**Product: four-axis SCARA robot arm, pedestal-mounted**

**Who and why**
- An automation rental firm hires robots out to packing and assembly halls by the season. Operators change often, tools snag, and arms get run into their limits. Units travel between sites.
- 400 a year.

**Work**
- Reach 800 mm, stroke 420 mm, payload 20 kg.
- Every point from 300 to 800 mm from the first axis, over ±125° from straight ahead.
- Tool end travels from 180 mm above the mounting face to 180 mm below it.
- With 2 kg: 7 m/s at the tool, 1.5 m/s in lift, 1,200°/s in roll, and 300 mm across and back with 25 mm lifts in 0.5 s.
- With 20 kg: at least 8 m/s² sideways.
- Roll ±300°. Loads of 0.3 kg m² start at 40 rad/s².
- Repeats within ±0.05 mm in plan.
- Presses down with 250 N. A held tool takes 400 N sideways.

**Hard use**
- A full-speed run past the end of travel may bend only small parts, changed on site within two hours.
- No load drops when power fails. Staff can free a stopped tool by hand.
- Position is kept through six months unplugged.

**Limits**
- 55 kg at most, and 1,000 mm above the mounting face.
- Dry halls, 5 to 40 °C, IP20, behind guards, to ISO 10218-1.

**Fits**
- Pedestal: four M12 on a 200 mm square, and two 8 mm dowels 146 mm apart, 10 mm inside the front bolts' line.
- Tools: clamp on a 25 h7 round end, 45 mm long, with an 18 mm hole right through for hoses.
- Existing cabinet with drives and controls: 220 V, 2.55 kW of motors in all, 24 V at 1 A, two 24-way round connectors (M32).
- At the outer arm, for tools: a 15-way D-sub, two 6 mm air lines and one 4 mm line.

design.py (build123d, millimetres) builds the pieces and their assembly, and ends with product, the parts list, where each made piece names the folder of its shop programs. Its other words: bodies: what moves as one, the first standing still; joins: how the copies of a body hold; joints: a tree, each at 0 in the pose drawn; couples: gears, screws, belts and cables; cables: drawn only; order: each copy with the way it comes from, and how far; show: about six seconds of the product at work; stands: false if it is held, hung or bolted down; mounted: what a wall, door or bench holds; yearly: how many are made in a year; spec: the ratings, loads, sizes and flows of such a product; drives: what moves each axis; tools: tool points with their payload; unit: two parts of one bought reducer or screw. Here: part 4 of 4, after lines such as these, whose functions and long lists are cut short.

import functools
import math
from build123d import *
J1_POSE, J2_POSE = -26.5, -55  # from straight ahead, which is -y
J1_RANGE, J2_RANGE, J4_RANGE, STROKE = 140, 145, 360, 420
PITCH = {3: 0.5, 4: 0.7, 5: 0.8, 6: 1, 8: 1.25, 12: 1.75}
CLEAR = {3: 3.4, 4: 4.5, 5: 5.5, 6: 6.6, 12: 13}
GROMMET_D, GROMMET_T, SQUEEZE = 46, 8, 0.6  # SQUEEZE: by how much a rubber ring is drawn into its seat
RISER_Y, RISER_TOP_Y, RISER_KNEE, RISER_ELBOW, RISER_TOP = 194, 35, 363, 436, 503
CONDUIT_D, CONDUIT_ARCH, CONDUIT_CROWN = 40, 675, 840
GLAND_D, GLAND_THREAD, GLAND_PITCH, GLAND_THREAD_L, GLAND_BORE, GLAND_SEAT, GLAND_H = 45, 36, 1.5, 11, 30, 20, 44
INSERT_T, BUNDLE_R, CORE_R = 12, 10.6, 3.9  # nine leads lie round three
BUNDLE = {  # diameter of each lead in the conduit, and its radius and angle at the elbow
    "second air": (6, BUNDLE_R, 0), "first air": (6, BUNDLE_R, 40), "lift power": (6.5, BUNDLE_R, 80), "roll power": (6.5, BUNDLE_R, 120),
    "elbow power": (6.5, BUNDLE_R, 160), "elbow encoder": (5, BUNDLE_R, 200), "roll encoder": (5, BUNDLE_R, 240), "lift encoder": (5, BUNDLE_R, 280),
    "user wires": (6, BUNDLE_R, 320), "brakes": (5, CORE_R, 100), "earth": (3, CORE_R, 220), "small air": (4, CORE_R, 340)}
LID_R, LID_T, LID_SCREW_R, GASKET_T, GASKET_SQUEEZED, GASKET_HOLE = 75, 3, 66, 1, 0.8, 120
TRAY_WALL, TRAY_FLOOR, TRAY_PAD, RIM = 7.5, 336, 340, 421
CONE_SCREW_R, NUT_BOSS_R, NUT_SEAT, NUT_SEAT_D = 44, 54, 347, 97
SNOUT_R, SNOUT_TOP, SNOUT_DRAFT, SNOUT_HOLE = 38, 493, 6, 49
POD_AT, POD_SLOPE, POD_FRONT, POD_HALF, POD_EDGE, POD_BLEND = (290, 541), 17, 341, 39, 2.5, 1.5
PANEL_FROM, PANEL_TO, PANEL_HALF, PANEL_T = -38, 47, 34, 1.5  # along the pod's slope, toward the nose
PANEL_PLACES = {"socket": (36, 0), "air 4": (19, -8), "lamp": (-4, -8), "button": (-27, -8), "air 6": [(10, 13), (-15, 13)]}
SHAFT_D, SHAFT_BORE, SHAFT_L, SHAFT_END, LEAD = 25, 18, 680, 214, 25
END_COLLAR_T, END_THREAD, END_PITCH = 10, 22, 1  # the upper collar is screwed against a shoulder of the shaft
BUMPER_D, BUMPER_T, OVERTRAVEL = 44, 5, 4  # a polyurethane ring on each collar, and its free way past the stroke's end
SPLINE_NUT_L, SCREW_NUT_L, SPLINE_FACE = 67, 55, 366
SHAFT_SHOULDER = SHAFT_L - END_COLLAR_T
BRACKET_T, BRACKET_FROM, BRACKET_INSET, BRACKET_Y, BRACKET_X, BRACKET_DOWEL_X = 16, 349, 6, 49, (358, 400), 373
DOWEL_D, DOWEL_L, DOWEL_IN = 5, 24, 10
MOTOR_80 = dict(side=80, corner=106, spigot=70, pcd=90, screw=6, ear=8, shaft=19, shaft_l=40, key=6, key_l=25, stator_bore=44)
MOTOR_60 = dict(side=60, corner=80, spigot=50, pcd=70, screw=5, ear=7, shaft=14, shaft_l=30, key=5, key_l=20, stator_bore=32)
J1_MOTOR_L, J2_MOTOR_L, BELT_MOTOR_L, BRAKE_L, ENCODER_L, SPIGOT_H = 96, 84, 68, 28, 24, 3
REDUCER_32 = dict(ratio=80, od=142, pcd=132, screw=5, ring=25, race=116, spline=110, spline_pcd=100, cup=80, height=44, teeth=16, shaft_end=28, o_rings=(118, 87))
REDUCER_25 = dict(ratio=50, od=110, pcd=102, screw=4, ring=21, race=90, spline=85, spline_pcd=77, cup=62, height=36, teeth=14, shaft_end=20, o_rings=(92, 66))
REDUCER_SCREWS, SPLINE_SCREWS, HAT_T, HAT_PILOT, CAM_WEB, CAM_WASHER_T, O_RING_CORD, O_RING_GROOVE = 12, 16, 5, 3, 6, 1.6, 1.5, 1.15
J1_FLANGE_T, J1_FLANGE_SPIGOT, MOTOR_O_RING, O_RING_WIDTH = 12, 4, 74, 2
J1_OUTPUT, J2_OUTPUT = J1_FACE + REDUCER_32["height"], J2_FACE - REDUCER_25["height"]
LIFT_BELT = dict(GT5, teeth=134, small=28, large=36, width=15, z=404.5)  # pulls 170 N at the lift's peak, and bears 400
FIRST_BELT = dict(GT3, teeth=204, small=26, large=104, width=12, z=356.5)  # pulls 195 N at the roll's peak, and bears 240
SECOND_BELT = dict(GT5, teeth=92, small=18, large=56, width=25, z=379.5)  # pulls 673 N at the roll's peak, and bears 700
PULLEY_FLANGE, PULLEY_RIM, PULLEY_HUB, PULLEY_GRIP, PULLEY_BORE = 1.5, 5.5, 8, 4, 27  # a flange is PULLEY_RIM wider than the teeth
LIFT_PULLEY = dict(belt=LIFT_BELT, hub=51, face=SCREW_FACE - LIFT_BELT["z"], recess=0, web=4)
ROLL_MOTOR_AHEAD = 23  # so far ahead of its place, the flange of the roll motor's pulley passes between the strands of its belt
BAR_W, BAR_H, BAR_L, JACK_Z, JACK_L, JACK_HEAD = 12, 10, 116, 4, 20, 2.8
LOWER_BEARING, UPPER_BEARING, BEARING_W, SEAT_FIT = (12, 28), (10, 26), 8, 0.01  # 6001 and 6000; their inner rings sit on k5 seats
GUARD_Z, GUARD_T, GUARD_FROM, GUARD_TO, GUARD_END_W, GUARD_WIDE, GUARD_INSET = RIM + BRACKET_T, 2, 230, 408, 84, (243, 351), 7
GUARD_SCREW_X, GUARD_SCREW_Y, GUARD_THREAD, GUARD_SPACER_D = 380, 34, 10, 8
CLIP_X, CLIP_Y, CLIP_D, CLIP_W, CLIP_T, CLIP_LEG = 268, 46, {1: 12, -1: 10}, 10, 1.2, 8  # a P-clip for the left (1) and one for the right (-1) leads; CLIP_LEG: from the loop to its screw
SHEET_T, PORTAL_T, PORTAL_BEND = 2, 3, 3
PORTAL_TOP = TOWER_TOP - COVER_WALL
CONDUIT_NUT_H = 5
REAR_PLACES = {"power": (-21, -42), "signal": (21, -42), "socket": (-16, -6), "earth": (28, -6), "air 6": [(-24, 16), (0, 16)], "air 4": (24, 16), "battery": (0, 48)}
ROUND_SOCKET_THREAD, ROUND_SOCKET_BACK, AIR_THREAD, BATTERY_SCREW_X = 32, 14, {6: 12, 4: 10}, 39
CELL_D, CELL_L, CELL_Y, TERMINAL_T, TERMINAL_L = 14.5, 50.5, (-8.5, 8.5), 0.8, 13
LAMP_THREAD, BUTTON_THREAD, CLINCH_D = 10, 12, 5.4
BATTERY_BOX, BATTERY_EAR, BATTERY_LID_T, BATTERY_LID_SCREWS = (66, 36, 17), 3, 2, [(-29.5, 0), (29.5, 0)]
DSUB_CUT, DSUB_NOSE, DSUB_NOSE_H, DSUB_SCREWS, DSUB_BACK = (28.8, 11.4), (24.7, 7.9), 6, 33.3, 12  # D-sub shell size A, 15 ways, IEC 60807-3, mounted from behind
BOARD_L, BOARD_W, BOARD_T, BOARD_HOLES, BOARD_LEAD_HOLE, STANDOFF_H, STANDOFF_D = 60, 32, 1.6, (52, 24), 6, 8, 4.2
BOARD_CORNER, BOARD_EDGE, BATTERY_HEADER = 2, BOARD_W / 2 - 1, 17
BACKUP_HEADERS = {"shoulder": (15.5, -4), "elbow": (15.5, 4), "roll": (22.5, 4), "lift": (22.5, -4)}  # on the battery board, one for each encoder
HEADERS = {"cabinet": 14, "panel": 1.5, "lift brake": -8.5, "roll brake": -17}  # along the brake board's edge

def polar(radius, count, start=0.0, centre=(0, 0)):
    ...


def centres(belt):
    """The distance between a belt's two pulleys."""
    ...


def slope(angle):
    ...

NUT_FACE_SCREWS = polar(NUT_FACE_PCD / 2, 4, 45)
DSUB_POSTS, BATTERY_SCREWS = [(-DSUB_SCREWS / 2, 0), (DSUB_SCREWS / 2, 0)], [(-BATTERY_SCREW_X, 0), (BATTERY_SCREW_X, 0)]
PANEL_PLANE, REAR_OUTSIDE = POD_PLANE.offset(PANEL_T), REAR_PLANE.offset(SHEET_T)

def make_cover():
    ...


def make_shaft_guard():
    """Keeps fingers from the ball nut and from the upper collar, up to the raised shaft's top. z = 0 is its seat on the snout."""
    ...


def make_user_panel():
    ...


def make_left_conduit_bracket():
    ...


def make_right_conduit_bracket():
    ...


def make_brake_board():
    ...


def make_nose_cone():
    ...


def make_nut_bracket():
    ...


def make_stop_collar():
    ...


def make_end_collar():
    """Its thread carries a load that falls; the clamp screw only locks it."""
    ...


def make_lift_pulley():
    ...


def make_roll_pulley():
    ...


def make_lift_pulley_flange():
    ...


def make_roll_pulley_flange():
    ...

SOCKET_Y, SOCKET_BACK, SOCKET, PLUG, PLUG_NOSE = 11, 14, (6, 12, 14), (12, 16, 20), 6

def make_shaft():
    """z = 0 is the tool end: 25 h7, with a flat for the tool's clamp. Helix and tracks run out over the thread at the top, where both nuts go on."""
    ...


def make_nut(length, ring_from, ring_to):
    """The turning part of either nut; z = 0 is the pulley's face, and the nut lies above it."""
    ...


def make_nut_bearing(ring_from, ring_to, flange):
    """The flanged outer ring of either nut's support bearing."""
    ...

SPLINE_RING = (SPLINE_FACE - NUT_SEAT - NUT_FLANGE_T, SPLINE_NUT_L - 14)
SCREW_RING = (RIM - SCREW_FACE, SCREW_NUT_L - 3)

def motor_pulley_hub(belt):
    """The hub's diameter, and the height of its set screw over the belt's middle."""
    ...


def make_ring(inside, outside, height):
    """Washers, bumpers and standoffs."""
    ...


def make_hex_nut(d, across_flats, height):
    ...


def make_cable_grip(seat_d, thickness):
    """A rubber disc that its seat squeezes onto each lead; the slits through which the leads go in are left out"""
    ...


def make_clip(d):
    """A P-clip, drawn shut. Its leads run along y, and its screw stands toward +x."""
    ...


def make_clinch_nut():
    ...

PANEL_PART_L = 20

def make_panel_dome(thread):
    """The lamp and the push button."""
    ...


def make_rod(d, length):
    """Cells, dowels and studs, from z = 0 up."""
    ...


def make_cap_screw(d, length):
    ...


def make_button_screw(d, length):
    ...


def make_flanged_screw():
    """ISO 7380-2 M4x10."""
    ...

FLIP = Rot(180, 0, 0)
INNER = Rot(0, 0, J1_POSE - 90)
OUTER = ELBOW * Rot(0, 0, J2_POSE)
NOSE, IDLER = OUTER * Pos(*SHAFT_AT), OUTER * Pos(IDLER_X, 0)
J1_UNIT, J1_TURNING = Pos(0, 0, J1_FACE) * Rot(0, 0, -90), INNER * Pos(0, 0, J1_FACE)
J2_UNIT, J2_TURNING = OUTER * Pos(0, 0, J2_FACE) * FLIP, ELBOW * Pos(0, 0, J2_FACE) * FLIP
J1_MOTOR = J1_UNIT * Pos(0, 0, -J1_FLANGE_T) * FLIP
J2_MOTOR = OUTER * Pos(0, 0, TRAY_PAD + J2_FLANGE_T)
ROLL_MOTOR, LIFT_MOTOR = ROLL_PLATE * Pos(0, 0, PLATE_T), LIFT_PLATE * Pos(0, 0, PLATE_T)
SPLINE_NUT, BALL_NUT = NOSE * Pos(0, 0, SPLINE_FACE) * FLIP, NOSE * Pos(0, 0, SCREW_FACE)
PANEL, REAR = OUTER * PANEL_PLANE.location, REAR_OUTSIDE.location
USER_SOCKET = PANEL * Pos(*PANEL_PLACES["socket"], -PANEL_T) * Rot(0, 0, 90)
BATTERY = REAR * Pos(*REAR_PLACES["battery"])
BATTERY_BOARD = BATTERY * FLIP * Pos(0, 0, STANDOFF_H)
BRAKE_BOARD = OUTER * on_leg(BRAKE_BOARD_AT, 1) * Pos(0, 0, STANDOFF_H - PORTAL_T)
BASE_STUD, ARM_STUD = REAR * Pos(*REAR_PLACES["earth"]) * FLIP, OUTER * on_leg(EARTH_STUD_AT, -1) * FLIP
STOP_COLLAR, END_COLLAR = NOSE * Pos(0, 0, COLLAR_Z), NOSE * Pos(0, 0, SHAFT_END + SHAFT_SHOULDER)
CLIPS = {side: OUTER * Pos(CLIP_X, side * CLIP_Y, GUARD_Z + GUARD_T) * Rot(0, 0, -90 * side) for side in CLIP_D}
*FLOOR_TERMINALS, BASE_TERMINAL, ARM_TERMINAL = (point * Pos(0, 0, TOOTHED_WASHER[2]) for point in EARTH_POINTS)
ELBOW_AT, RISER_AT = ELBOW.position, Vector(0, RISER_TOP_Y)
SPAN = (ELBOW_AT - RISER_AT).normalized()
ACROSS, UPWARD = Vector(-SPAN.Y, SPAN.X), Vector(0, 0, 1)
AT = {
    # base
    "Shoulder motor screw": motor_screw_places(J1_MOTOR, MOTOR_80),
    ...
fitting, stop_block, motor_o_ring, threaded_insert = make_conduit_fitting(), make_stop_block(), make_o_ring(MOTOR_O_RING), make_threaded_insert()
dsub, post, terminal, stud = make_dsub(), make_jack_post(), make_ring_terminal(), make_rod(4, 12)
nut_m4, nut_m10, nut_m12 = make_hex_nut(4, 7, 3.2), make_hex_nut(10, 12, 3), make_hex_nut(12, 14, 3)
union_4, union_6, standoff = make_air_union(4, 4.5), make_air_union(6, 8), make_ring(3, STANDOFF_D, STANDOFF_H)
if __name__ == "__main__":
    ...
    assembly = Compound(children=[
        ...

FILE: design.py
        *[place * make_ring(CLEAR[4], GUARD_SPACER_D, BRACKET_T - BAR_H) for place in AT["Guard spacer"]],  # Guard spacer
        *[place * make_button_screw(4, 16) for place in AT["Rear guard screw"]],  # Rear guard screw
        *[place * make_button_screw(4, 10) for place in AT["Front guard screw"]],  # Front guard screw
        *[place * make_clinch_nut() for place in AT["Clip nut"]],  # Clip nut
        CLIPS[1] * make_clip(CLIP_D[1]),  # Left lead clip-1
        CLIPS[-1] * make_clip(CLIP_D[-1]),  # Right lead clip-1
        *[place * make_flanged_screw() for place in AT["Clip screw"]],  # Clip screw

        NOSE * make_nose_cone(),  # Nose cone-1
        *[place * make_cap_screw(4, 20) for place in AT["Cone screw"]],  # Cone screw
        SPLINE_NUT * make_nut(SPLINE_NUT_L, *SPLINE_RING),  # Spline nut-1
        SPLINE_NUT * make_nut_bearing(*SPLINE_RING, SPLINE_RING[0]),  # Spline nut bearing-1
        *[place * make_cap_screw(4, 20) for place in AT["Spline nut screw"]],  # Spline nut screw
        NOSE * Pos(0, 0, SECOND_BELT["z"]) * FLIP * make_roll_pulley(),  # Roll pulley-1
        NOSE * Pos(0, 0, SPLINE_FACE - PULLEY_FLANGE) * make_roll_pulley_flange(),  # Roll pulley flange-1
        *[place * make_button_screw(3, 8) for place in AT["Roll flange screw"]],  # Roll flange screw
        *[place * make_cap_screw(5, 20) for place in AT["Roll pulley screw"]],  # Roll pulley screw
        OUTER * Pos(0, 0, RIM) * make_nut_bracket(),  # Nut bracket-1
        *[place * make_rod(DOWEL_D, DOWEL_L) for place in AT["Bracket dowel"]],  # Bracket dowel
        *[place * make_cap_screw(5, 25) for place in AT["Bracket screw"]],  # Bracket screw
        BALL_NUT * make_nut(SCREW_NUT_L, *SCREW_RING),  # Ball nut-1
        BALL_NUT * make_nut_bearing(*SCREW_RING, SCREW_RING[0] + BRACKET_T),  # Ball nut bearing-1
        *[place * make_cap_screw(4, 20) for place in AT["Ball nut screw"]],  # Ball nut screw
        NOSE * Pos(0, 0, LIFT_BELT["z"]) * make_lift_pulley(),  # Lift pulley-1
        BALL_NUT * Pos(0, 0, -LIFT_PULLEY["web"] - PULLEY_FLANGE) * make_lift_pulley_flange(),  # Lift pulley flange-1
        *[place * make_cap_screw(5, 16) for place in AT["Lift pulley screw"]],  # Lift pulley screw
        NOSE * Pos(0, 0, SHAFT_END) * make_shaft(),  # Shaft-1
        STOP_COLLAR * make_stop_collar(),  # Stop collar-1
        END_COLLAR * make_end_collar(),  # End collar-1
        *[place * make_ring(SHAFT_D - SQUEEZE, BUMPER_D, BUMPER_T) for place in AT["Bumper"]],  # Bumper
        *[place * make_cap_screw(4, 20) for place in AT["Collar screw"]],  # Collar screw

        OUTER * make_left_conduit_bracket(),  # Left conduit bracket-1
        OUTER * make_right_conduit_bracket(),  # Right conduit bracket-1
        *[place * stud for place in AT["Bracket stud"]],  # Bracket stud
        *[place * nut_m4 for place in AT["Bracket nut"]],  # Bracket nut
        *[place * make_cap_screw(6, 16) for place in AT["Conduit bracket screw"]],  # Conduit bracket screw
        OUTER * Pos(0, 0, PORTAL_TOP) * fitting,  # Conduit fitting-2
        OUTER * Pos(0, 0, PORTAL_TOP + GLAND_SEAT / 2) * make_cable_grip(GLAND_BORE, INSERT_T),  # Cable insert-1
        OUTER * Pos(0, 0, PORTAL_TOP - 2 * PORTAL_T) * FLIP * make_hex_nut(GLAND_THREAD, 41, CONDUIT_NUT_H),  # Conduit nut-1
        ARM_STUD * stud,  # Earth stud-2
        ARM_TERMINAL * terminal,  # Arm earth terminal-1
        ARM_TERMINAL * Pos(0, 0, TERMINAL_T) * nut_m4,  # Earth nut-2
        *[place * standoff for place in AT["Brake standoff"]],  # Brake standoff
        BRAKE_BOARD * make_brake_board(),  # Brake board-1
        *[place * make_button_screw(3, 8) for place in AT["Brake board screw"]],  # Brake board screw

        OUTER * make_cover(),  # Cover-1
        *[place * make_flanged_screw() for place in AT["Cover screw"]],  # Cover screw
        *[place * make_flanged_screw() for place in AT["Roof screw"]],  # Roof screw
        NOSE * Pos(0, 0, SNOUT_TOP) * make_shaft_guard(),  # Shaft guard-1
        *[place * threaded_insert for place in AT["Shaft guard insert"]],  # Shaft guard insert
        *[place * make_button_screw(3, 8) for place in AT["Shaft guard screw"]],  # Shaft guard screw
        PANEL * Pos(0, 0, -PANEL_T) * make_user_panel(),  # User panel-1
        *[place * make_button_screw(3, 5) for place in AT["Panel screw"]],  # Panel screw
        *[place * threaded_insert for place in AT["Panel insert"]],  # Panel insert
        USER_SOCKET * dsub,  # Panel user socket-1
        *[place * post for place in AT["Panel jack post"]],  # Panel jack post
        *[place * union_6 for place in AT["Panel air union 6"]],  # Panel air union 6
        PANEL * Pos(*PANEL_PLACES["air 4"]) * union_4,  # Panel air union 4-1
        PANEL * Pos(*PANEL_PLACES["lamp"]) * make_panel_dome(LAMP_THREAD),  # Servo lamp-1
        PANEL * Pos(*PANEL_PLACES["button"]) * make_panel_dome(BUTTON_THREAD),  # Release button-1
        *[place * nut_m12 for place in AT["Panel nut M12"]],  # Panel nut M12
        *[place * nut_m10 for place in AT["Panel nut M10"]],  # Panel nut M10
    ])


POWER, SIGNAL, CONTROL, AIR, EARTH = "#d9701e plastic", "#2f7d4a plastic", "#6d7075 plastic", "#3f7fd0 plastic", "#9bbf2a plastic"
PIN_R, STRAIGHT = 9, 40  # the leads' ends on a cabinet socket, and their straight run behind the rear plate
ENCODER_PINS = {"shoulder": 270, "elbow": 150, "roll": 90, "lift": 30}  # where each encoder's cable ends on the signal socket
LOOP_Y, LOOP_Z, LOOP_SAG = 84, 158, 10  # the leads' loop in the base, which lets the rear plate be laid 200 aside


def spot(frame, x=0.0, y=0.0, z=0.0):
    return (frame * Pos(x, y, z)).position


def heading(frame, x, y, z):
    return [round(v, 6) for v in spot(frame, x, y, z) - frame.position]


def station(body, point, way):
    return [body, [round(v, 2) for v in point], [round(v, 4) for v in way]]


def run(body, points, d):
    """A lead that goes straight from point to point, and round each corner at 3.2 of its diameters."""
    ways = [(b - a).normalized() for a, b in zip(points, points[1:])]
    stations = [station(body, points[0], ways[0])]
    for point, into, out in zip(points[1:], ways, ways[1:]):
        reach = 3.2 * d * slope(into.get_angle(out) / 2)
        stations += [station(body, point - into * reach, into), station(body, point + out * reach, out)]
    return stations + [station(body, points[-1], ways[-1])]


def arch(outward=0.0, aside=0.0):
    """Half an ellipse from the riser to the elbow. The conduit hangs free, and only swings along with the inner arm"""
    half, rise, stations = (ELBOW_AT - RISER_AT).length / 2, CONDUIT_CROWN - CONDUIT_ARCH, []
    for angle in (45, 90, 135, 180):
        c, s = math.cos(math.radians(angle)), math.sin(math.radians(angle))
        normal = (UPWARD * half * s - SPAN * rise * c).normalized()
        point = RISER_AT + SPAN * half * (1 - c) + UPWARD * (CONDUIT_ARCH + rise * s) + normal * outward + ACROSS * aside
        stations.append(station("inner arm", point, (SPAN * half * s + UPWARD * rise * c).normalized()))
    return stations


def into(frame, lead_in):
    """The last two points of a lead that comes down the frame's z axis to its origin."""
    return [spot(frame, z=lead_in), spot(frame)]


def plug_end(name, k, lead_in):
    return into(AT[name][k] * Pos(-PLUG[0] / 2 - 1, 0, PLUG[2] / 2 + PLUG_NOSE), lead_in)


def back_of(frame, at, depth, lead_in):
    return into(frame * Pos(*at, -depth) * FLIP, lead_in)


def pin(socket, angle, lead_in):
    return back_of(REAR, polar(PIN_R, 1, angle, REAR_PLACES[socket])[0], ROUND_SOCKET_BACK, lead_in)


def terminal_end(frame, lead_in):
    return into(frame * Pos(TERMINAL_L, 0, 2.4) * Rot(0, 90, 0), lead_in)


def board_end(frame, u, v, lead_in):
    """At a side-entry header on a board's long edge."""
    return into(frame * Pos(u, v, BOARD_T + 2.6) * Rot(-math.copysign(90, v), 0, 0), lead_in)


def brake_end(motor):
    return into(motor * Pos(0, MOTOR_60["side"] / 2 + 3, BELT_MOTOR_L + BRAKE_L / 2) * Rot(-90, 0, 0), 13)


def in_arm(*points):
    return [spot(OUTER, *point) for point in points]


def cable(d, finish, through):
    return {"d": d, "finish": finish, "through": through}


def through_conduit(lead, finish, rear, drop, arm):
    """From the base up the riser and over the arch; drop is the height at which it leaves the bundle."""
    d, radius, angle = BUNDLE[lead]
    x, y = polar(radius, 1, angle)[0]
    offset_at_elbow = spot(OUTER, x, y) - ELBOW_AT
    outward, aside = offset_at_elbow.dot(SPAN), offset_at_elbow.dot(ACROSS)
    shift = ACROSS * aside - SPAN * outward
    mitre = shift.Y * math.tan(math.atan2(RISER_Y - RISER_TOP_Y, RISER_ELBOW - RISER_KNEE) / 2)
    riser = [Vector(0, RISER_Y, LOOP_Z), Vector(0, RISER_Y, RISER_KNEE + mitre), Vector(0, RISER_TOP_Y, RISER_ELBOW + mitre), Vector(0, RISER_TOP_Y, CONDUIT_ARCH)]
    base = run("base", [*rear[::-1], *[point + shift for point in riser]], d)
    return cable(d, finish, base + arch(outward, aside) + run("outer arm", in_arm((x, y, PORTAL_TOP), (x, y, drop)) + arm, d))


def looped_to_rear(at, depth, y=LOOP_Y):
    """From under the riser forward, down, and back to this place on the rear plate."""
    end = spot(REAR, *at, -depth)
    return [Vector(end.X, y, LOOP_Z), Vector(end.X, y, end.Z - LOOP_SAG), end - Vector(0, STRAIGHT), end]


def looped_to_pin(socket, angle, y):
    return looped_to_rear(polar(PIN_R, 1, angle, REAR_PLACES[socket])[0], ROUND_SOCKET_BACK, y)


def shoulder_lead(k, socket, angle, side):
    """From the motor's plug round a loop along one wall of the rear box."""
    start, end = plug_end("Shoulder plug", k, 0)[-1], pin(socket, angle, 0)[-1]
    loop = [(start.X, start.Y, 22), (side * 48, 110, 22), (side * 48, 200, 22), (side * 48, 200, 70), (side * 48, 110, 70), (end.X, 110, end.Z)]
    return [start, *[Vector(*point) for point in loop], end]


def battery_pair(axis, x, y):
    """From its own plug on the battery board down at x, y, into its encoder cable's sheath behind the signal socket, and inside that to the encoder's plug."""
    end, header = pin("signal", ENCODER_PINS[axis], 0)[-1], spot(BATTERY_BOARD, *BACKUP_HEADERS[axis], BOARD_T)
    points = [header, Vector(header.X, y, header.Z), Vector(x, y, 126), Vector(x, y, end.Z + 14), Vector(end.X, y, end.Z), end - Vector(0, STRAIGHT)]
    return cable(2, SIGNAL, run("base", points, 2)[:-1] + ENCODER_CABLES[axis]["through"][1:])


def looped_to_panel(at, side, in_clip, turn, rise, depth=PANEL_PART_L):
    """Through a clip and along the belt guard to x = turn, then up and back to the user panel, which can so be drawn out and unplugged."""
    end = PANEL_PLANE.from_local_coords((*at, -depth))
    y, z = side * (CLIP_Y + in_clip[0]), GUARD_Z + GUARD_T + CLIP_T + CLIP_D[side] / 2 + in_clip[1]
    return in_arm((CLIP_X - 18, y, z), (turn, y, z), (turn, end.Y, z + rise), (end.X - (end.Z - z - rise) * slope(POD_SLOPE), end.Y, z + rise), tuple(end))


REAR_AIR, PANEL_AIR = REAR_PLACES["air 6"], PANEL_PLACES["air 6"]
ENCODER_CABLES = {
    "shoulder": cable(5, SIGNAL, run("base", shoulder_lead(1, "signal", ENCODER_PINS["shoulder"], 1)[::-1], 5)),
    "elbow": through_conduit("elbow encoder", SIGNAL, looped_to_pin("signal", ENCODER_PINS["elbow"], 76), 560, in_arm((-47, -11, 505)) + plug_end("Arm plug", 1, 1)[1:]),
    "roll": through_conduit("roll encoder", SIGNAL, looped_to_pin("signal", ENCODER_PINS["roll"], 76), 530, plug_end("Arm plug", 3, 50)),
    "lift": through_conduit("lift encoder", SIGNAL, looped_to_pin("signal", ENCODER_PINS["lift"], 76), 558, plug_end("Arm plug", 5, 45)),
}
CABLES = [
    cable(CONDUIT_D, "#2a2a2c rubber", [station("base", RISER_AT + UPWARD * z, UPWARD) for z in (RISER_TOP + GLAND_SEAT, CONDUIT_ARCH)] + arch()
          + [station("outer arm", spot(OUTER, z=PORTAL_TOP + GLAND_SEAT), -UPWARD)]),
    # motors and encoders
    cable(6.5, POWER, run("base", shoulder_lead(0, "power", 270, -1), 6.5)),
    through_conduit("elbow power", POWER, looped_to_pin("power", 330, 68), 560, in_arm((-47, 11, 505)) + plug_end("Arm plug", 0, 1)[1:]),
    through_conduit("roll power", POWER, looped_to_pin("power", 90, 76), 530, plug_end("Arm plug", 2, 50)),
    through_conduit("lift power", POWER, looped_to_pin("power", 150, 76), 558, plug_end("Arm plug", 4, 45)),
    *ENCODER_CABLES.values(),
    # user lines
    through_conduit("first air", AIR, looped_to_rear(REAR_AIR[0], PANEL_PART_L), 583, in_arm((70, 18, 583), (150, 46, 495)) + looped_to_panel(PANEL_AIR[0], 1, (2.9, 0.7), 355, 35)),
    through_conduit("second air", AIR, looped_to_rear(REAR_AIR[1], PANEL_PART_L), 583, in_arm((80, 6, 583), (150, 42, 535)) + looped_to_panel(PANEL_AIR[1], 1, (-2.9, 0.7), 340, 24)),
    through_conduit("user wires", CONTROL, looped_to_rear(REAR_PLACES["socket"], SHEET_T + DSUB_BACK), 583,
                    in_arm((70, -18, 583), (150, -48, 510)) + looped_to_panel(PANEL_PLACES["socket"], -1, (2, 0), 368, 25, PANEL_T + DSUB_BACK)),
    through_conduit("small air", AIR, looped_to_rear(REAR_PLACES["air 4"], PANEL_PART_L), 573, in_arm((80, -2, 573), (150, -38, 530)) + looped_to_panel(PANEL_PLACES["air 4"], -1, (-3, 0), 350, 30)),
    # brakes, button and lamp
    through_conduit("brakes", CONTROL, looped_to_pin("power", 30, 76), 548, in_arm((84, 0, 524)) + board_end(BRAKE_BOARD, HEADERS["cabinet"], BOARD_EDGE, 40)),
    cable(3, CONTROL, run("outer arm", board_end(BRAKE_BOARD, HEADERS["roll brake"], BOARD_EDGE, 30)[::-1] + brake_end(ROLL_MOTOR), 3)),
    cable(3, CONTROL, run("outer arm", board_end(BRAKE_BOARD, HEADERS["lift brake"], BOARD_EDGE, 110)[::-1] + brake_end(LIFT_MOTOR), 3)),
    cable(3, CONTROL, run("outer arm", board_end(BRAKE_BOARD, HEADERS["panel"] + 2, BOARD_EDGE, 70)[::-1] + in_arm((160, 48, 477)) + looped_to_panel(PANEL_PLACES["button"], 1, (1.6, -4), 325, 1), 3)),
    cable(3, CONTROL, run("outer arm", board_end(BRAKE_BOARD, HEADERS["panel"] - 2, BOARD_EDGE, 70)[::-1] + in_arm((160, 44, 472)) + looped_to_panel(PANEL_PLACES["lamp"], 1, (-1.6, -4), 315, 6), 3)),
    # earth and the encoders' battery
    through_conduit("earth", EARTH, [Vector(0, 160, 120), *terminal_end(FLOOR_TERMINALS[1], 25)], 562, terminal_end(ARM_TERMINAL, 25)),
    cable(3, EARTH, run("base", pin("power", 210, 100)[::-1] + terminal_end(FLOOR_TERMINALS[2], 75), 3)),
    cable(3, EARTH, run("base", terminal_end(BASE_TERMINAL, 11)[::-1] + [Vector(-6, 100, 100)] + terminal_end(FLOOR_TERMINALS[0], 85), 3)),
    cable(2.5, CONTROL, run("base", [spot(BATTERY, z=2), spot(BATTERY_BOARD, z=12), *into(BATTERY_BOARD * Pos(-BATTERY_HEADER, 0, BOARD_T), 12 - BOARD_T)], 2.5)),
    battery_pair("shoulder", 6, 208), battery_pair("elbow", -10, 211), battery_pair("roll", -16, 208), battery_pair("lift", -36, 205),
]


# ================================================================ product
PAINT, BLACK, ALLOY, STEEL = "#c6c8ba paint", "#262628 plastic", "aluminium 6061-T6", "mild steel S235"
CAST, SHEET = "aluminium A356", "steel DC01"  # the castings are heat-treated to T6
ANODISED, BUFFER_GREY = "dark grey anodised aluminium", "#a9aaa6 plastic"


def copies(*names):
    """All copies of these pieces; a name with its number stands for that copy alone."""
    return [copy for name in names for copy in ([name] if name.split("-")[-1].isdigit() else [f"{name}-{k + 1}" for k in range(len(AT.get(name, [0])))])]


def made(name, material, finish):
    return {name: {"folder": name.lower().replace(" ", "_"), "material": material, "finish": finish}}


def standard(name, *pieces):
    return {piece: {"bought": name} for piece in pieces}


def unit(name, material, finish, grams, *pieces, threads=()):
    return {piece: {"bought": name, "material": material, "finish": finish, "grams": grams, **({"threads": list(threads)} if threads else {})} for piece in pieces}


def thread(male, d, z0, z1, at=(0, 0), pitch=None):
    return {"male": male, "d": d, "pitch": pitch or PITCH[d], "from": [*at, z0], "to": [*at, z1]}


def servo(axis, name, stator, rotor, brake=0):
    end = -MOTOR_80["shaft_l"]
    return {**unit(name, "aluminium", "#2b2c2e paint", stator, f"{axis} stator"), **unit(name, "plastic", BLACK, 100, f"{axis} encoder"),
            **unit(name, "steel", "steel", rotor, f"{axis} rotor", threads=[] if brake else [thread(False, 6, end, end + 16)]),
            **(unit(name, "steel", "#45474a paint", brake, f"{axis} brake") if brake else {})}


def reducer(axis, name, size, grams):
    top = size["height"] - size["teeth"]
    holes = [thread(False, size["screw"], top, top - 12, at) for at in polar(size["spline_pcd"] / 2, SPLINE_SCREWS)]
    return {key: value for part, share in REDUCER_PARTS.items()
            for key, value in unit(name, "steel", "steel", round(grams * share), f"{axis} {part}", threads=holes * (part == "bearing inner ring")).items()}

def motor_pulley(axis, belt, material, grams):
    hub, z = motor_pulley_hub(belt)
    set_screw = {"male": False, "d": 4, "pitch": PITCH[4], "from": [0, hub / 2, z], "to": [0, MOTOR_60["shaft"] / 2, z]}
    name = f"timing pulley {belt['pitch']}GT, {belt['small']} teeth, {belt['width']} wide, flanged, bore 14 with keyway"
    return unit(name, material, material, grams, f"{axis} motor pulley", threads=[set_screw])


def timing_belt(name, belt):
    length = belt["teeth"] * belt["pitch"]
    return unit(f"timing belt {length}-{belt['pitch']}GT-{belt['width']}, glass cords", "rubber", "black rubber", round(length * belt["width"] * belt["pitch"] / 1250), name)


def hinge(name, on_body, frame, z, limits=None):
    joint = {"name": name, "type": "hinge", "on": on_body, "moves": MOVES.get(name, name), "at": list(spot(frame, z=z)), "axis": [0, 0, 1]}
    return {**joint, "range": limits} if limits else joint


def put(*names, way=(0, 0, 1), travel=60):
    return {"put": copies(*names), "from": list(way), "travel": travel}


def group(name, *steps):
    return {"group": name, "steps": list(steps)}


def put_group(name, way=(0, 0, 1), travel=200):
    return {"put": ["@" + name], "from": list(way), "travel": travel}


def out_of(frame, way=1):
    return heading(frame, 0, 0, way)


def part_of(name, first, last):
    return [f"{name}-{k}" for k in range(first, last + 1)]


def strain_wave_drive(axis, motor, frame):
    """Motor, flange and reducer, built on the bench."""
    up, down = out_of(frame), out_of(frame, -1)
    return [put(f"{axis} flange"), put(f"{axis} motor O-ring", way=down), put(f"{axis} stator", f"{axis} rotor", f"{axis} encoder", way=down), put(f"{axis} motor screw", way=down, travel=130),
            put(f"{axis} key", way=heading(motor, 1, 0, 0), travel=10), put(f"{axis} flange O-ring", way=up), put(*[f"{axis} {part}" for part in REDUCER_PARTS], way=up),
            put(f"{axis} cam washer", way=up), put(f"{axis} cam screw", way=up)]


def belt_motor(axis, k):
    """A motor on its plate, built on the bench."""
    return [put(f"{axis} stator", f"{axis} rotor", f"{axis} brake", f"{axis} encoder"), put(f"{axis} key", way=AHEAD, travel=10), put(f"{axis} motor pulley", way=DOWN),
            put(f"{axis} set screw", way=LEFT, travel=15), put(f"Motor plate-{k}", way=DOWN), put(f"{axis} motor screw", travel=130)]


def fix_motor(axis, k):
    """Its belt lies on both pulleys before the plate gets its screws and its tension bar."""
    return [put(*part_of("Plate washer", 4 * k - 3, 4 * k), travel=130), put(*part_of("Plate screw", 4 * k - 3, 4 * k), travel=150),
            group(f"{axis} tensioner", put(f"Jack screw-{k}"), put(f"Jack nut-{k}", way=BEHIND, travel=25), put(f"Tension bar-{k}", way=BEHIND, travel=25)),
            put_group(f"{axis} tensioner"), put(*part_of("Bar screw", 2 * k - 1, 2 * k), travel=100)]


def idler_bearing(place, name, grams):
    return {key: value for ring, share in (("inner", 0.35), ("outer", 0.65))
            for key, value in unit(name, "steel", "steel", round(grams * share), f"{place} idler bearing {ring} ring").items()}


REDUCER_PARTS = {"wave generator": 0.12, "flexspline": 0.13, "bearing outer ring": 0.27, "bearing inner ring": 0.29, "circular spline": 0.19}  # shares of its mass
MOVES = {"shoulder": "inner arm", "elbow": "outer arm", "roll": "spline nut"}
DOWN, AHEAD, BEHIND, LEFT = [0, 0, -1], heading(OUTER, 1, 0, 0), heading(OUTER, -1, 0, 0), heading(OUTER, 0, 1, 0)
OUTSIDE, INSIDE, ABOVE_PANEL, UNDER_PANEL = out_of(REAR), out_of(REAR, -1), out_of(PANEL), out_of(PANEL, -1)
SCREW_UNIT = "ball screw spline 25 x 25 x 680, hollow, top end M22 x 1, with its rotary ball screw nut and spline nut on transfer sleeves"
BRAKE_MOTOR = "AC servo motor 60 mm, 400 W, 1.27 N m, 220 V 2.8 A, 24 V holding brake of 2 N m, 17-bit absolute encoder"
NUT_THREADS = [thread(False, 5, 0, 12, at) for at in NUT_FACE_SCREWS]
SOCKET_THREADS = [thread(True, ROUND_SOCKET_THREAD, 0, -ROUND_SOCKET_BACK, pitch=1.5)]

product = {
    "name": "Four-axis SCARA robot, 800 mm reach, 20 kg",
    "yearly": 400,
    "pieces": {
        **made("Base", CAST, PAINT), **made("Riser", CAST, PAINT), **made("Inner arm", CAST, PAINT), **made("Tray", CAST, PAINT),
        **made("Cover", "ABS V0", PAINT.replace("paint", "plastic")), **made("Shaft guard", "ABS V0", PAINT.replace("paint", "plastic")), **made("Nose cone", ALLOY, PAINT),
        **made("Shoulder lid", "aluminium 5052-H32", "white paint"), **made("Belly plate", "aluminium 5052-H32", PAINT), **made("Lid gasket", "rubber NBR", "black rubber"),
        **made("Rear plate", SHEET, PAINT), **made("User panel", SHEET, PAINT),
        **made("Left conduit bracket", SHEET, "zinc steel"), **made("Right conduit bracket", SHEET, "zinc steel"),
        **made("Shoulder flange", ALLOY, "aluminium"), **made("Elbow flange", ALLOY, "aluminium"), **made("Nut bracket", ALLOY, "aluminium"),
        **made("Motor plate", STEEL, "zinc steel"), **made("Tension bar", STEEL, "zinc steel"), **made("Stop collar", "steel C45", "blackened steel"),
        **made("End collar", "steel C45", "blackened steel"), **made("Stop block", "steel C45", "zinc steel"), **made("Elbow buffer", "rubber NBR", BUFFER_GREY),
        **made("Shoulder stop pin", "steel C45", "blackened steel"), **made("Elbow stop pin", "steel C45", "blackened steel"), **made("Grease cap", ALLOY, "aluminium"),
        **made("Idler yoke", ALLOY, "aluminium"), **made("Idler eccentric", "steel C45", "blackened steel"), **made("Belt guard", "aluminium 5052-H32", "aluminium"),
        **made("Idler housing", ALLOY, "aluminium"), **made("Idler shaft", "steel C45", "steel"), **made("Idler spacer", "steel C45", "steel"), **made("Belt guide", "steel C45", "blackened steel"),
        **made("Idler pulley", ALLOY, ANODISED), **made("Idler pinion", ALLOY, ANODISED), **made("Roll pulley", ALLOY, ANODISED), **made("Lift pulley", ALLOY, ANODISED),
        **made("Idler pulley flange", SHEET, "zinc steel"), **made("Roll pulley flange", SHEET, "zinc steel"), **made("Lift pulley flange", SHEET, "zinc steel"),
        **made("Battery board", "FR4", "green"), **made("Brake board", "FR4", "green"),

        **servo("Shoulder", "AC servo motor 80 mm, 1000 W, 3.18 N m, 220 V 6 A, oil seal, 17-bit absolute encoder", 2100, 800),
        **servo("Elbow", "AC servo motor 80 mm, 750 W, 2.39 N m, 220 V 4.5 A, oil seal, 17-bit absolute encoder", 1800, 700),
        **servo("Roll", BRAKE_MOTOR, 850, 350, 400), **servo("Lift", BRAKE_MOTOR, 850, 350, 400),
        **reducer("Shoulder", "strain wave reducer, hat type, high torque, size 32, 80:1, with crossed roller bearing", REDUCER_32, 3000),
        **reducer("Elbow", "strain wave reducer, hat type, high torque, size 25, 50:1, with crossed roller bearing", REDUCER_25, 1400),
        # The shaft is black chromed
        **unit(SCREW_UNIT, "steel", "#202022 paint", 1150, "Shaft", threads=[thread(True, END_THREAD, SHAFT_SHOULDER, SHAFT_L, pitch=END_PITCH)]),
        **unit(SCREW_UNIT, "steel", "steel", 420, "Ball nut", threads=NUT_THREADS), **unit(SCREW_UNIT, "steel", "steel", 290, "Ball nut bearing"),
        **unit(SCREW_UNIT, "steel", "steel", 480, "Spline nut", threads=NUT_THREADS), **unit(SCREW_UNIT, "steel", "steel", 310, "Spline nut bearing"),
        **motor_pulley("Roll", FIRST_BELT, "steel", 55), **motor_pulley("Lift", LIFT_BELT, "aluminium", 80),
        **timing_belt("First roll belt", FIRST_BELT), **timing_belt("Second roll belt", SECOND_BELT), **timing_belt("Lift belt", LIFT_BELT),
        **unit("parallel key DIN6885 A 6 x 6 x 25", "steel C45", "steel", 7, "Shoulder key", "Elbow key"),
        **unit("parallel key DIN6885 A 5 x 5 x 20", "steel C45", "steel", 4, "Roll key", "Lift key"),
        **unit("large washer ISO7093 M6, 18 x 1.6", "steel", "zinc steel", 3, "Shoulder cam washer", "Elbow cam washer"),
        **unit("polyurethane buffer sleeve 42 x 36 x 14, 95 Shore A", "rubber", BUFFER_GREY, 7, "Buffer"),
        **unit("polyurethane bumper ring 44 x 25 x 5, 90 Shore A", "rubber", "#3a3b3e plastic", 6, "Bumper"),
        **unit("toothed lock washer DIN6798 A M4", "spring steel", "zinc steel", 0.1, "Earth washer"),
        # A motor's power plug and its encoder plug are coded differently, but drawn alike
        **unit("keyed servo motor plug, 250 V 20 A", "plastic", BLACK, 8, "Shoulder plug", "Arm plug"),
        **unit("swivel conduit fitting M36 x 1.5 for 40 mm conduit", "plastic", BLACK, 45, "Conduit fitting", threads=[thread(True, GLAND_THREAD, 0, -GLAND_THREAD_L, pitch=GLAND_PITCH)]),
        **unit("slit 12-hole cable insert for an M36 fitting", "rubber", "black rubber", 6, "Cable insert"),
        **unit("slit 12-hole cable grommet for a 46 mm seat", "rubber", "black rubber", 13, "Cable grommet"),
        **unit("conduit lock nut M36 x 1.5", "brass", "nickel", 22, "Conduit nut", threads=[thread(False, GLAND_THREAD, 0, CONDUIT_NUT_H, pitch=GLAND_PITCH)]),
        **unit("circular panel socket M32, one key, 24 crimp contacts, 400 V 20 A", "zinc", "nickel", 70, "Power socket", threads=SOCKET_THREADS),
        **unit("circular panel socket M32, two keys, 24 crimp contacts, screened, 60 V 3 A", "zinc", "nickel", 70, "Signal socket", threads=SOCKET_THREADS),
        **unit("panel nut M32 x 1.5", "brass", "nickel", 14, "Cabinet socket nut", threads=[thread(False, ROUND_SOCKET_THREAD, 0, 5, pitch=1.5)]),
        **unit("D-sub socket, 15 ways, 30 V 0.5 A", "steel", "#3a3b3e paint", 10, "Rear user socket", "Panel user socket", threads=[thread(False, 3, 0, -4, at) for at in DSUB_POSTS]),
        **unit("D-sub jack post M3", "brass", "nickel", 1, "Rear jack post", "Panel jack post", threads=[thread(True, 3, 0, -5)]),
        **unit("push-in bulkhead union for 6 mm tube", "brass", "#8f96b8 plastic", 18, "Rear air union 6", "Panel air union 6", threads=[thread(True, AIR_THREAD[6], 0, -PANEL_PART_L, pitch=1)]),
        **unit("push-in bulkhead union for 4 mm tube", "brass", "#d2c227 plastic", 12, "Rear air union 4", "Panel air union 4", threads=[thread(True, AIR_THREAD[4], 0, -PANEL_PART_L, pitch=1)]),
        **unit("panel signal lamp 10 mm, green, 24 V 15 mA", "plastic", "#1f9a32 plastic", 5, "Servo lamp", threads=[thread(True, LAMP_THREAD, 0, -PANEL_PART_L, pitch=1)]),
        **unit("push button 12 mm, 24 V 2 A", "plastic", "#d3202a plastic", 6, "Release button", threads=[thread(True, BUTTON_THREAD, 0, -PANEL_PART_L, pitch=1)]),
        **unit("panel nut M12 x 1", "brass", "nickel", 1.4, "Rear nut M12", "Panel nut M12", threads=[thread(False, 12, 0, 3, pitch=1)]),
        **unit("panel nut M10 x 1", "brass", "nickel", 1, "Rear nut M10", "Panel nut M10", threads=[thread(False, 10, 0, 3, pitch=1)]),
        **unit("ring terminal 2.5 mm2, M4", "copper", "tin", 1, "Base earth terminal", "Floor earth terminal", "Arm earth terminal"),
        **unit("battery box for two AA cells, with leads", "plastic", BLACK, 16, "Battery box", threads=[thread(False, 3, BATTERY_BOX[2], BATTERY_BOX[2] - 8, at) for at in BATTERY_LID_SCREWS]),
        **unit("lid of the battery box", "plastic", BLACK, 5, "Battery cover"),
        **unit("lithium thionyl chloride primary cell ER14505, 3.6 V", "steel", "#6a3fa0 plastic", 18, "Cell"),
        **idler_bearing("Lower", "deep-groove ball bearing 6001-2RS, 12 x 28 x 8", 21), **idler_bearing("Upper", "deep-groove ball bearing 6000-2RS, 10 x 26 x 8", 19),
        **unit("large washer ISO7093 M5, 15 x 1.2", "steel", "zinc steel", 1.5, "Idler end washer"),
        **unit("round spacer M4 x 6, outside 8", "aluminium", "aluminium", 0.6, "Guard spacer"),
        **unit("nylon P-clip 12 mm, 10 wide, M4", "PA6", BLACK, 1, "Left lead clip"), **unit("nylon P-clip 10 mm, 10 wide, M4", "PA6", BLACK, 0.9, "Right lead clip"),
        # These bear on plastics. They go in dry, held by their patch, at 0.5 N m, which puts 13 MPa under the flange.
        **unit("flanged button head screw ISO7380-2 M4x10, A2, with nylon locking patch", "stainless steel 304", "stainless steel", 1.6, "Cover screw", "Roof screw", "Clip screw",
               threads=[thread(True, 4, 0, -10)]),

        # The cap screws are of class 12.9. Medium thread locker goes only on screws that clamp metal to metal. It cracks ABS, so the screws of cover, roof and
        # user panel stay dry, and so do those of the shaft guard, clips, boards, battery box and earth leads.
        **standard(f"ORING {MOTOR_O_RING}x{O_RING_CORD}", "Shoulder motor O-ring", "Elbow motor O-ring"),
        **{f"{axis} {place} O-ring": {"bought": f"ORING {ring}x{O_RING_CORD}"}
           for axis, size in (("Shoulder", REDUCER_32), ("Elbow", REDUCER_25)) for place, ring in zip(("flange", "output"), size["o_rings"])},
        **standard("ISO4762 M4x8", "Floor earth screw"), **standard("ISO4017 M4x20", "Jack screw"),
        **standard("ISO4762 M4x20", "Cone screw", "Spline nut screw", "Ball nut screw", "Collar screw"),
        **standard("ISO4762 M4x30", "Elbow ring screw"), **standard("ISO4762 M4x35", "Elbow spline screw", "Shoulder holding screw"),
        **standard("ISO4762 M5x12", "Roll motor screw", "Lift motor screw"), **standard("ISO4762 M5x16", "Lift pulley screw"),
        **standard("ISO4762 M5x20", "Elbow flange screw", "Roll pulley screw"), **standard("ISO4762 M5x25", "Bracket screw", "Idler screw"),
        **standard("ISO4762 M5x35", "Shoulder spline screw"), **standard("ISO4762 M5x50", "Shoulder ring screw"), **standard("ISO4762 M5x60", "Yoke screw"),
        **standard("ISO4762 M6x16", "Shoulder motor screw", "Elbow motor screw", "Conduit bracket screw"), **standard("ISO4762 M12x20", "Stop screw"),
        **standard("ISO4762 M6x20", "Riser screw", "Shoulder cam screw", "Elbow cam screw", "Plate screw", "Bar screw"), **standard("ISO4762 M6x30", "Eccentric screw"),
        **standard("ISO7380 M3x8", "Battery board screw", "Brake board screw", "Battery cover screw", "Idler flange screw", "Roll flange screw", "Grease cap screw", "Shaft guard screw"),
        **standard("ISO7380 M3x5", "Panel screw"), **standard("ISO7380 M4x16", "Rear guard screw"),
        **standard("ISO7380 M4x10", "Rear plate screw", "Front guard screw", "Battery screw"), **standard("ISO7380 M5x12", "Idler clamp screw"),
        **standard("ISO10642 M3x10", "Lid screw", "Belly screw"), **standard("ISO4026 M4x6", "Roll set screw", "Lift set screw"),
        **standard("INSERT M3x3", "Panel insert", "Shaft guard insert"), **standard("CLINCH M4", "Battery nut", "Clip nut"), **standard("ISO4032 M4", "Earth nut", "Bracket nut"), **standard("ISO4035 M4", "Jack nut"),
        **standard("ISO7089 M5", "Idler washer"), **standard("ISO7089 M6", "Plate washer"),
        **standard("ISO2338 5x24", "Bracket dowel"), **standard("ISO2338 5x20", "Shoulder dowel"), **standard("ISO2338 3x10", "Pinion pin", "Yoke pin"),
        **standard("STANDOFF M3x8", "Battery standoff", "Brake standoff"), **standard("STUD M4x12", "Earth stud", "Bracket stud"),
    },
    "bodies": {
        "base": ["Base-1"],
        "shoulder rotor": copies("Shoulder rotor", "Shoulder key", "Shoulder wave generator", "Shoulder cam washer", "Shoulder cam screw"),
        "inner arm": copies("Inner arm", "Shoulder bearing inner ring", "Shoulder circular spline", "Shoulder output O-ring", "Shoulder spline screw", "Lid gasket", "Shoulder lid", "Lid screw",
                            "Grease cap", "Grease cap screw", "Shoulder stop pin", "Belly plate", "Belly screw", "Elbow spline screw", "Elbow bearing inner ring", "Elbow circular spline", "Elbow output O-ring"),
        "outer arm": copies("Tray", "Elbow stop pin", "Elbow buffer", "Elbow flange", "Elbow motor O-ring",
                            "Elbow flange screw", "Elbow stator", "Elbow encoder", "Elbow motor screw", "Elbow flexspline", "Elbow bearing outer ring",
                            "Elbow flange O-ring", "Elbow ring screw", "Roll stator", "Roll brake", "Roll encoder", "Roll motor screw", "Lift stator", "Lift brake", "Lift encoder",
                            "Lift motor screw", "Arm plug", "Motor plate", "Plate washer", "Plate screw", "Tension bar", "Bar screw", "Jack screw", "Jack nut", "First roll belt",
                            "Second roll belt", "Lift belt", "Idler housing", "Idler washer", "Idler screw", "Idler eccentric", "Eccentric screw", "Idler yoke", "Yoke pin", "Yoke screw",
                            "Lower idler bearing outer ring", "Upper idler bearing outer ring", "Belt guard", "Guard spacer", "Rear guard screw", "Front guard screw", "Clip nut",
                            "Left lead clip", "Right lead clip", "Clip screw", "Nose cone", "Cone screw", "Spline nut bearing",
                            "Spline nut screw", "Nut bracket", "Bracket dowel", "Bracket screw", "Ball nut bearing", "Ball nut screw", "Left conduit bracket",
                            "Right conduit bracket", "Bracket stud", "Bracket nut", "Conduit bracket screw", "Earth washer-5", "Roof screw",
                            "Conduit fitting-2", "Cable insert", "Conduit nut", "Earth stud-2", "Arm earth terminal", "Earth nut-2", "Brake standoff", "Brake board", "Brake board screw", "Cover",
                            "Cover screw", "Shaft guard", "Shaft guard insert", "Shaft guard screw", "User panel", "Panel screw", "Panel insert", "Panel user socket", "Panel jack post", "Panel air union 6", "Panel air union 4", "Servo lamp",
                            "Release button", "Panel nut M12", "Panel nut M10"),
        "elbow rotor": copies("Elbow rotor", "Elbow key", "Elbow wave generator", "Elbow cam washer", "Elbow cam screw"),
        "roll rotor": copies("Roll rotor", "Roll key", "Roll motor pulley", "Roll set screw"),
        "idler": copies("Idler shaft", "Lower idler bearing inner ring", "Idler spacer", "Idler pulley", "Idler pulley flange", "Idler flange screw", "Pinion pin", "Idler pinion",
                        "Belt guide", "Upper idler bearing inner ring", "Idler end washer", "Idler clamp screw"),
        "spline nut": copies("Spline nut", "Roll pulley", "Roll pulley screw", "Roll pulley flange", "Roll flange screw"),
        "lift rotor": copies("Lift rotor", "Lift key", "Lift motor pulley", "Lift set screw"),
        "ball nut": copies("Ball nut", "Lift pulley", "Lift pulley flange", "Lift pulley screw"),
        "shaft": copies("Shaft", "Stop collar", "End collar", "Collar screw", "Bumper"),
    },
    "joins": [
        *[[collar, "Shaft-1", "clamp"] for collar in copies("Stop collar", "End collar")],
        *[[bumper, "Shaft-1", "press"] for bumper in copies("Bumper")],
        *[[plug, "Shoulder stator-1", "snap"] for plug in copies("Shoulder plug")],
        *[[plug, f"{('Elbow', 'Roll', 'Lift')[k // 2]} stator-1", "snap"] for k, plug in enumerate(copies("Arm plug"))],
        *[[part, "Rear plate-1", "press"] for part in copies("Battery standoff", "Battery nut", "Earth stud-1")],
        *[[part, "Left conduit bracket-1", "press"] for part in copies("Brake standoff", "Bracket stud")],
        ["Earth stud-2", "Right conduit bracket-1", "press"],
        *[[part, "Idler housing-1", "press"] for part in copies("Lower idler bearing outer ring", "Yoke pin")],
        *[[ring, "Idler shaft-1", "press"] for ring in copies("Lower idler bearing inner ring", "Upper idler bearing inner ring")],
        *[[nut, "Belt guard-1", "press"] for nut in copies("Clip nut")],
        ["Shoulder stop pin-1", "Inner arm-1", "press"], ["Elbow stop pin-1", "Tray-1", "press"],
        ["Cable insert-1", "Conduit fitting-2", "press"], ["Cable grommet-1", "Base-1", "press"],
        *[[buffer, stop, "press"] for buffer, stop in zip(copies("Buffer", "Elbow buffer"), copies("Stop block", "Elbow stop pin"))],
        *[[insert, "Cover-1", "press"] for insert in copies("Panel insert", "Shaft guard insert")],  # knurled, and pressed in hot
        *[[dowel, "Tray-1", "press"] for dowel in copies("Bracket dowel")], ["Shoulder dowel-1", "Base-1", "press"],
        *[[pin, "Idler pulley-1", "press"] for pin in copies("Pinion pin")],
    ],
    "joints": [
        # The ranges are the controller's. Hard stops stand 0.5 degrees beyond them at the shoulder, 0.8 at the elbow and 4 mm at the lift.
        # The controller keeps the arm, folded to the side of its swing, 7 mm off the riser: past 120 degrees at the elbow, each further one takes 3 off the shoulder's 140,
        # which leaves 65 at 145. It also keeps shaft and tool out of the strip behind the base, 200 wide and up to 400 from the shoulder's axis, where box and plugs stand.
        # Zeros: the notches of shoulder and elbow in line, the shaft's flat under the nose cone's mark, and its end 68 below the cone.
        hinge("shoulder", "base", INNER, J1_OUTPUT, [-J1_RANGE - J1_POSE, J1_RANGE - J1_POSE]),
        hinge("elbow", "inner arm", OUTER, J2_OUTPUT, [-J2_RANGE - J2_POSE, J2_RANGE - J2_POSE]),
        hinge("roll", "outer arm", NOSE, NUT_SEAT, [-J4_RANGE, J4_RANGE]),
        {"name": "lift", "type": "slide", "on": "spline nut", "moves": "shaft", "at": list(spot(NOSE, z=NUT_SEAT)), "axis": [0, 0, 1], "range": [-STROKE, 0]},
        hinge("shoulder rotor", "base", J1_MOTOR, 0), hinge("elbow rotor", "outer arm", J2_MOTOR, 0),
        hinge("idler", "outer arm", IDLER, TRAY_PAD + BEARING_W / 2), hinge("roll rotor", "outer arm", ROLL_MOTOR, 0),
        hinge("ball nut", "outer arm", NOSE, RIM + BRACKET_T), hinge("lift rotor", "outer arm", LIFT_MOTOR, 0),
    ],
    "couples": [
        {"follows": "shoulder rotor", "drive": "shoulder", "ratio": REDUCER_32["ratio"] + 1, "between": ["Shoulder wave generator-1", "Shoulder circular spline-1"], "unit": True},
        {"follows": "elbow rotor", "drive": "elbow", "ratio": -REDUCER_25["ratio"] - 1, "between": ["Elbow wave generator-1", "Elbow flexspline-1"], "unit": True},
        {"follows": "idler", "drive": "roll", "between": ["Idler pinion-1", "Roll pulley-1"], "belt": "Second roll belt-1"},
        {"follows": "roll rotor", "drive": "idler", "between": ["Roll motor pulley-1", "Idler pulley-1"], "belt": "First roll belt-1"},
        # The ball nut also turns with the roll, one to one, so that the shaft keeps its height; only its share for the lift stands here
        {"follows": "ball nut", "drive": "lift", "ratio": -360 / LEAD, "between": ["Ball nut-1", "Shaft-1"], "unit": True},
        {"follows": "lift rotor", "drive": "ball nut", "between": ["Lift motor pulley-1", "Lift pulley-1"], "belt": "Lift belt-1"},
    ],
    "drives": [  # the reducers limit the shoulder's and the elbow's torque, and the second belt the roll's peak
        {"joint": "shoulder", "by": ["Shoulder stator-1", "Shoulder rotor-1"], "rated": 153, "peak": 395, "speed": 350},
        {"joint": "elbow", "by": ["Elbow stator-1", "Elbow rotor-1"], "rated": 51, "peak": 127, "speed": 435},
        {"joint": "lift", "by": ["Lift stator-1", "Lift rotor-1"], "rated": 360, "peak": 1080, "speed": 1704, "brake": True, "with": "roll"},
        {"joint": "roll", "by": ["Roll stator-1", "Roll rotor-1"], "rated": 15, "peak": 30, "speed": 1500, "brake": True},
    ],
    # Full speeds are for 2 kg. From the payload that it is given, the controller limits each move to the reducers' torque and tilting moment (258 and 580 N m):
    # with 20 kg the swivels run at 60%, and the tool is accelerated upward by 12 m/s2 at most.
    # It also keeps the shaft's moment at the spline nut under 50 N m (52 MPa), with the lever from that nut to the load: 85 mm, plus the stroke, plus the load's own offset.
    # So 20 kg at the shaft's end are accelerated in plan, centripetal part included, by at most 20 m/s2 down to 40 mm of stroke, 13 at 100, 8.4 at 210 and 4.8 at 420,
    # and a held tool is pulled sideways with at most 480 N with the shaft raised and 99 N at full stroke.
    "tools": [{"on": "Shaft-1", "at": list(spot(NOSE, z=SHAFT_END)), "payload_kg": 20}],
    # Supply, all from the cabinet, whose two-channel stop circuit brakes the four servos to rest, then cuts their drives and lets both brakes close:
    #   220 V three-phase servo outputs, by the power socket: shoulder 6 A (18 A peak), elbow 4.5 A (13.5 A), lift and roll 2.8 A (8.4 A); a 4 x 1 mm2 orange cable to each motor.
    #   If the supply fails, relays in the drives short the motors' windings, which brakes shoulder and elbow.
    #   24 V 1 A, by the power socket and the grey 5-core cable to the brake board: lift brake 0.3 A and roll brake 0.3 A, each from its own relay contact or the release button; lamp 15 mA.
    #   Each coil's current dies against a 33 V suppressor on the brake board, so that its brake closes in about 20 ms.
    #   5 V 0.4 A and the serial lines, by the signal socket: a green cable of three pairs to each of the four encoders. Two pairs and the screen end in the socket: 20 of its 24 contacts.
    #   3.6 V 0.2 mA from two cells, through a diode each and 100 ohms, to four headers on the battery board, one for each axis. Each green cable's third pair branches off behind
    #   the socket and plugs into its header, so the encoders keep their count with the cabinet's cables off.
    #   The cabinet holds the breakers and fuses of its outputs; the button's line has a 1.1 A fuse on the brake board.
    #   Earth: from the power socket to a screw in the base's floor, and from two more screws there to the studs of the rear plate and the outer arm; each motor by its fourth core.
    #   Each of the 22 cores has its own contact in the power socket.
    #   The leads are gripped at the riser's foot and over the elbow, and twist along the 1.2 m between. A cable of several cores is drawn as one lead
    #   User lines, socket to socket: 15 wires of 0.5 A, two 6 mm air tubes and one of 4 mm at 6 bar.
    "cables": CABLES,
    "order": [
        put("Base"), put("Shoulder dowel"),
        group("shoulder drive", *strain_wave_drive("Shoulder", J1_MOTOR, J1_UNIT), put("Shoulder holding screw")), put_group("shoulder drive"), put("Shoulder ring screw"),
        put("Shoulder plug", way=OUTSIDE, travel=200), put("Stop block"), put("Stop screw"), put("Buffer"), put("Shoulder output O-ring"),
        group("inner arm", put("Inner arm"), put("Shoulder stop pin", way=DOWN, travel=70)), put_group("inner arm", travel=60), put("Shoulder spline screw", travel=120),
        put("Grease cap", travel=100), put("Grease cap screw", travel=100), put("Lid gasket"), put("Shoulder lid"), put("Lid screw"),

        put("Elbow output O-ring"),
        group("outer arm", put("Tray"), put("Elbow stop pin", way=DOWN), put("Elbow buffer", way=DOWN),
              group("elbow drive", *strain_wave_drive("Elbow", J2_MOTOR, J2_UNIT), put("Elbow ring screw", way=DOWN)), put_group("elbow drive"), put("Elbow flange screw", travel=140)),
        put_group("outer arm", travel=60), put("Elbow spline screw", way=DOWN, travel=100),
        {"put": copies("Belly plate"), "path": [[0, 0, -LID_T - 1], heading(INNER, 420, 0, 0)]}, put("Belly screw", way=DOWN, travel=30),

        put("Spline nut", "Spline nut bearing", travel=140), put("Spline nut screw", travel=100), put("Nose cone", way=DOWN), put("Cone screw", travel=100),
        group("roll pulley", put("Roll pulley"), put("Roll pulley flange", way=DOWN), put("Roll flange screw", way=DOWN)), put_group("roll pulley", travel=80), put("Roll pulley screw", travel=80),
        group("roll drive", put("Idler housing"), put("Yoke pin"), put("Lower idler bearing outer ring", "Lower idler bearing inner ring", way=DOWN),
              put("Idler shaft", way=DOWN, travel=80), put("Idler spacer", travel=80),
              group("idler wheel", put("Idler pulley"), put("Pinion pin"), put("Idler pulley flange", way=DOWN), put("Idler flange screw", way=DOWN)),
              put_group("idler wheel", travel=80), put("Idler pinion"), put("First roll belt", travel=80), put("Second roll belt", travel=80), put("Belt guide"),
              # The upper bearing is pressed on by its inner ring, on the bench, with the shaft's head on the anvil.
              put("Upper idler bearing outer ring", "Upper idler bearing inner ring"), put("Idler end washer"), put("Idler clamp screw"),
              # The roll motor's pulley goes into the first belt's loop, and is drawn back into its teeth.
              group("roll motor", *belt_motor("Roll", 1)), {"put": ["@roll motor"], "path": [heading(OUTER, ROLL_MOTOR_AHEAD, 0, 0), [0, 0, 200]]}),
        # Motor and idler are lowered together, and the second belt drops over the roll pulley, which has no upper flange.
        # The idler's four screws go in between the slack strands, snug, so that it slides on its pad and can't tip.
        put_group("roll drive"), *fix_motor("Roll", 1),
        put("Idler washer", travel=100), put("Idler screw", travel=100), put("Idler eccentric", travel=100), put("Eccentric screw", travel=100),
        # With the yoke on, the eccentric sets the second belt, the idler's screws and the eccentric's are tightened, and the roll's jack screw sets the first belt.
        put("Idler yoke", travel=80), put("Yoke screw", travel=80), put("Bracket dowel"),
        # The lift belt's wide end goes over the motor pulley's flange, and the belt is then drawn into the teeth.
        # The lift pulley goes into the belt's free end before it gets its flange, and motor and bracket are lowered together, the belt slack between them.
        group("lift drive", *belt_motor("Lift", 2), {"put": copies("Lift belt"), "path": [heading(OUTER, -centres(LIFT_BELT), 0, 0), [0, 0, -30]]},
              group("ball nut", put("Nut bracket"), put("Ball nut", "Ball nut bearing"), put("Ball nut screw"), put("Lift pulley", way=DOWN)), put_group("ball nut", travel=60),
              put("Lift pulley flange", way=DOWN), put("Lift pulley screw", way=DOWN)),
        put_group("lift drive"), *fix_motor("Lift", 2),
        # The shaft goes in from below the stand, top end first, and pushes the transfer sleeves out of both nuts; the bracket is screwed down once it runs freely.
        put("Shaft", way=DOWN, travel=SHAFT_L), put("Bracket screw"), put("Bumper-1", way=DOWN, travel=80), put("Stop collar", way=DOWN, travel=80), put("Bumper-2"), put("End collar"),
        put("Collar screw", way=out_of(AT["Collar screw"][0]), travel=40),
        put("Guard spacer"), group("belt guard", put("Belt guard"), put("Clip nut", way=DOWN)), put_group("belt guard"), put("Rear guard screw", "Front guard screw"),

        # The harness comes in its conduit, with its base end free. Its arm end goes on first, and the cover is threaded over the conduit, held straight up.
        group("conduit bracket", put("Left conduit bracket"), put("Brake standoff", way=out_of(BRAKE_BOARD, -1), travel=12), put("Bracket stud"),
              put("Right conduit bracket", way=DOWN, travel=20), put("Bracket nut", way=DOWN, travel=15), put("Earth stud-2", way=out_of(ARM_STUD, -1)),
              *[put(piece, way=out_of(ARM_STUD), travel=15) for piece in ("Earth washer-5", "Arm earth terminal", "Earth nut-2")],
              put("Brake board", way=out_of(BRAKE_BOARD)), put("Brake board screw", way=out_of(BRAKE_BOARD)), put("Conduit fitting-2"),
              put("Cable insert"), put("Conduit nut", way=DOWN, travel=15)),
        put("Arm plug", way=BEHIND, travel=7), put_group("conduit bracket"), put("Conduit bracket screw", travel=230), put("Left lead clip", "Right lead clip"), put("Clip screw"),
        group("cover", put("Cover"), put("Panel insert", way=ABOVE_PANEL, travel=20), put("Shaft guard insert", travel=20)), put_group("cover", travel=520),
        *[put(screw, way=out_of(place), travel=20) for screw, place in zip(copies("Cover screw"), AT["Cover screw"])], put("Roof screw"),
        put("Shaft guard", travel=420), put("Shaft guard screw"),
        group("user panel", put("User panel"), put("Panel user socket", way=UNDER_PANEL),
              put("Panel jack post", "Panel air union 6", "Panel air union 4", "Servo lamp", "Release button", way=ABOVE_PANEL), put("Panel nut M12", "Panel nut M10", way=UNDER_PANEL)),
        put_group("user panel", ABOVE_PANEL, 40), put("Panel screw", way=ABOVE_PANEL),

        # The free end is drawn through the riser into the base. Its crimp contacts go into the rear plate's sockets last.
        put(*part_of("Earth washer", 1, 3), travel=20), put("Floor earth terminal", travel=20), put("Floor earth screw", travel=220),
        put("Cable grommet"), put("Riser"), put("Riser screw", travel=40), put("Conduit fitting-1"),
        group("rear plate", put("Rear plate"), put("Battery standoff", "Earth stud-1", "Power socket", "Signal socket", "Rear air union 6", "Rear air union 4", way=OUTSIDE),
              put("Battery nut", "Cabinet socket nut", "Rear nut M12", "Rear nut M10", "Rear user socket", "Earth washer-4", "Battery board", way=INSIDE),
              put("Base earth terminal", "Battery board screw", way=INSIDE), put("Earth nut-1", way=INSIDE), put("Rear jack post", "Battery box", way=OUTSIDE),
              put("Battery screw", "Cell", way=OUTSIDE), put("Battery cover", way=OUTSIDE), put("Battery cover screw", way=OUTSIDE)),
        put_group("rear plate", OUTSIDE, 60), put("Rear plate screw", way=OUTSIDE),
    ],
    "show": [
        {"move": {"shoulder": -15, "elbow": 10, "roll": 45}, "seconds": 0.6}, {"move": {"lift": -210}, "seconds": 0.6}, {"move": {"lift": 0}, "seconds": 0.6},
        {"move": {"shoulder": 70, "elbow": 115, "roll": -135}, "seconds": 1.4}, {"move": {"lift": -210}, "seconds": 0.6}, {"move": {"lift": 0}, "seconds": 0.6},
        {"move": {"shoulder": 0, "elbow": 0, "roll": 0}, "seconds": 1.4},
    ],
    "spec": {"grams": 46000, "volts": 220, "watts": 2550, "ip": 20,
             "loads": [{"on": "Shaft-1", "newtons": newtons, "way": way, "at": list(spot(NOSE, z=SHAFT_END))} for newtons, way in ((250, [0, 0, 1]), (400, LEFT))]},
    "stands": False,
    "mounted": ["Base-1"],  # by four M12, on a stand: at full stroke the shaft goes 206 below the mounting face
}
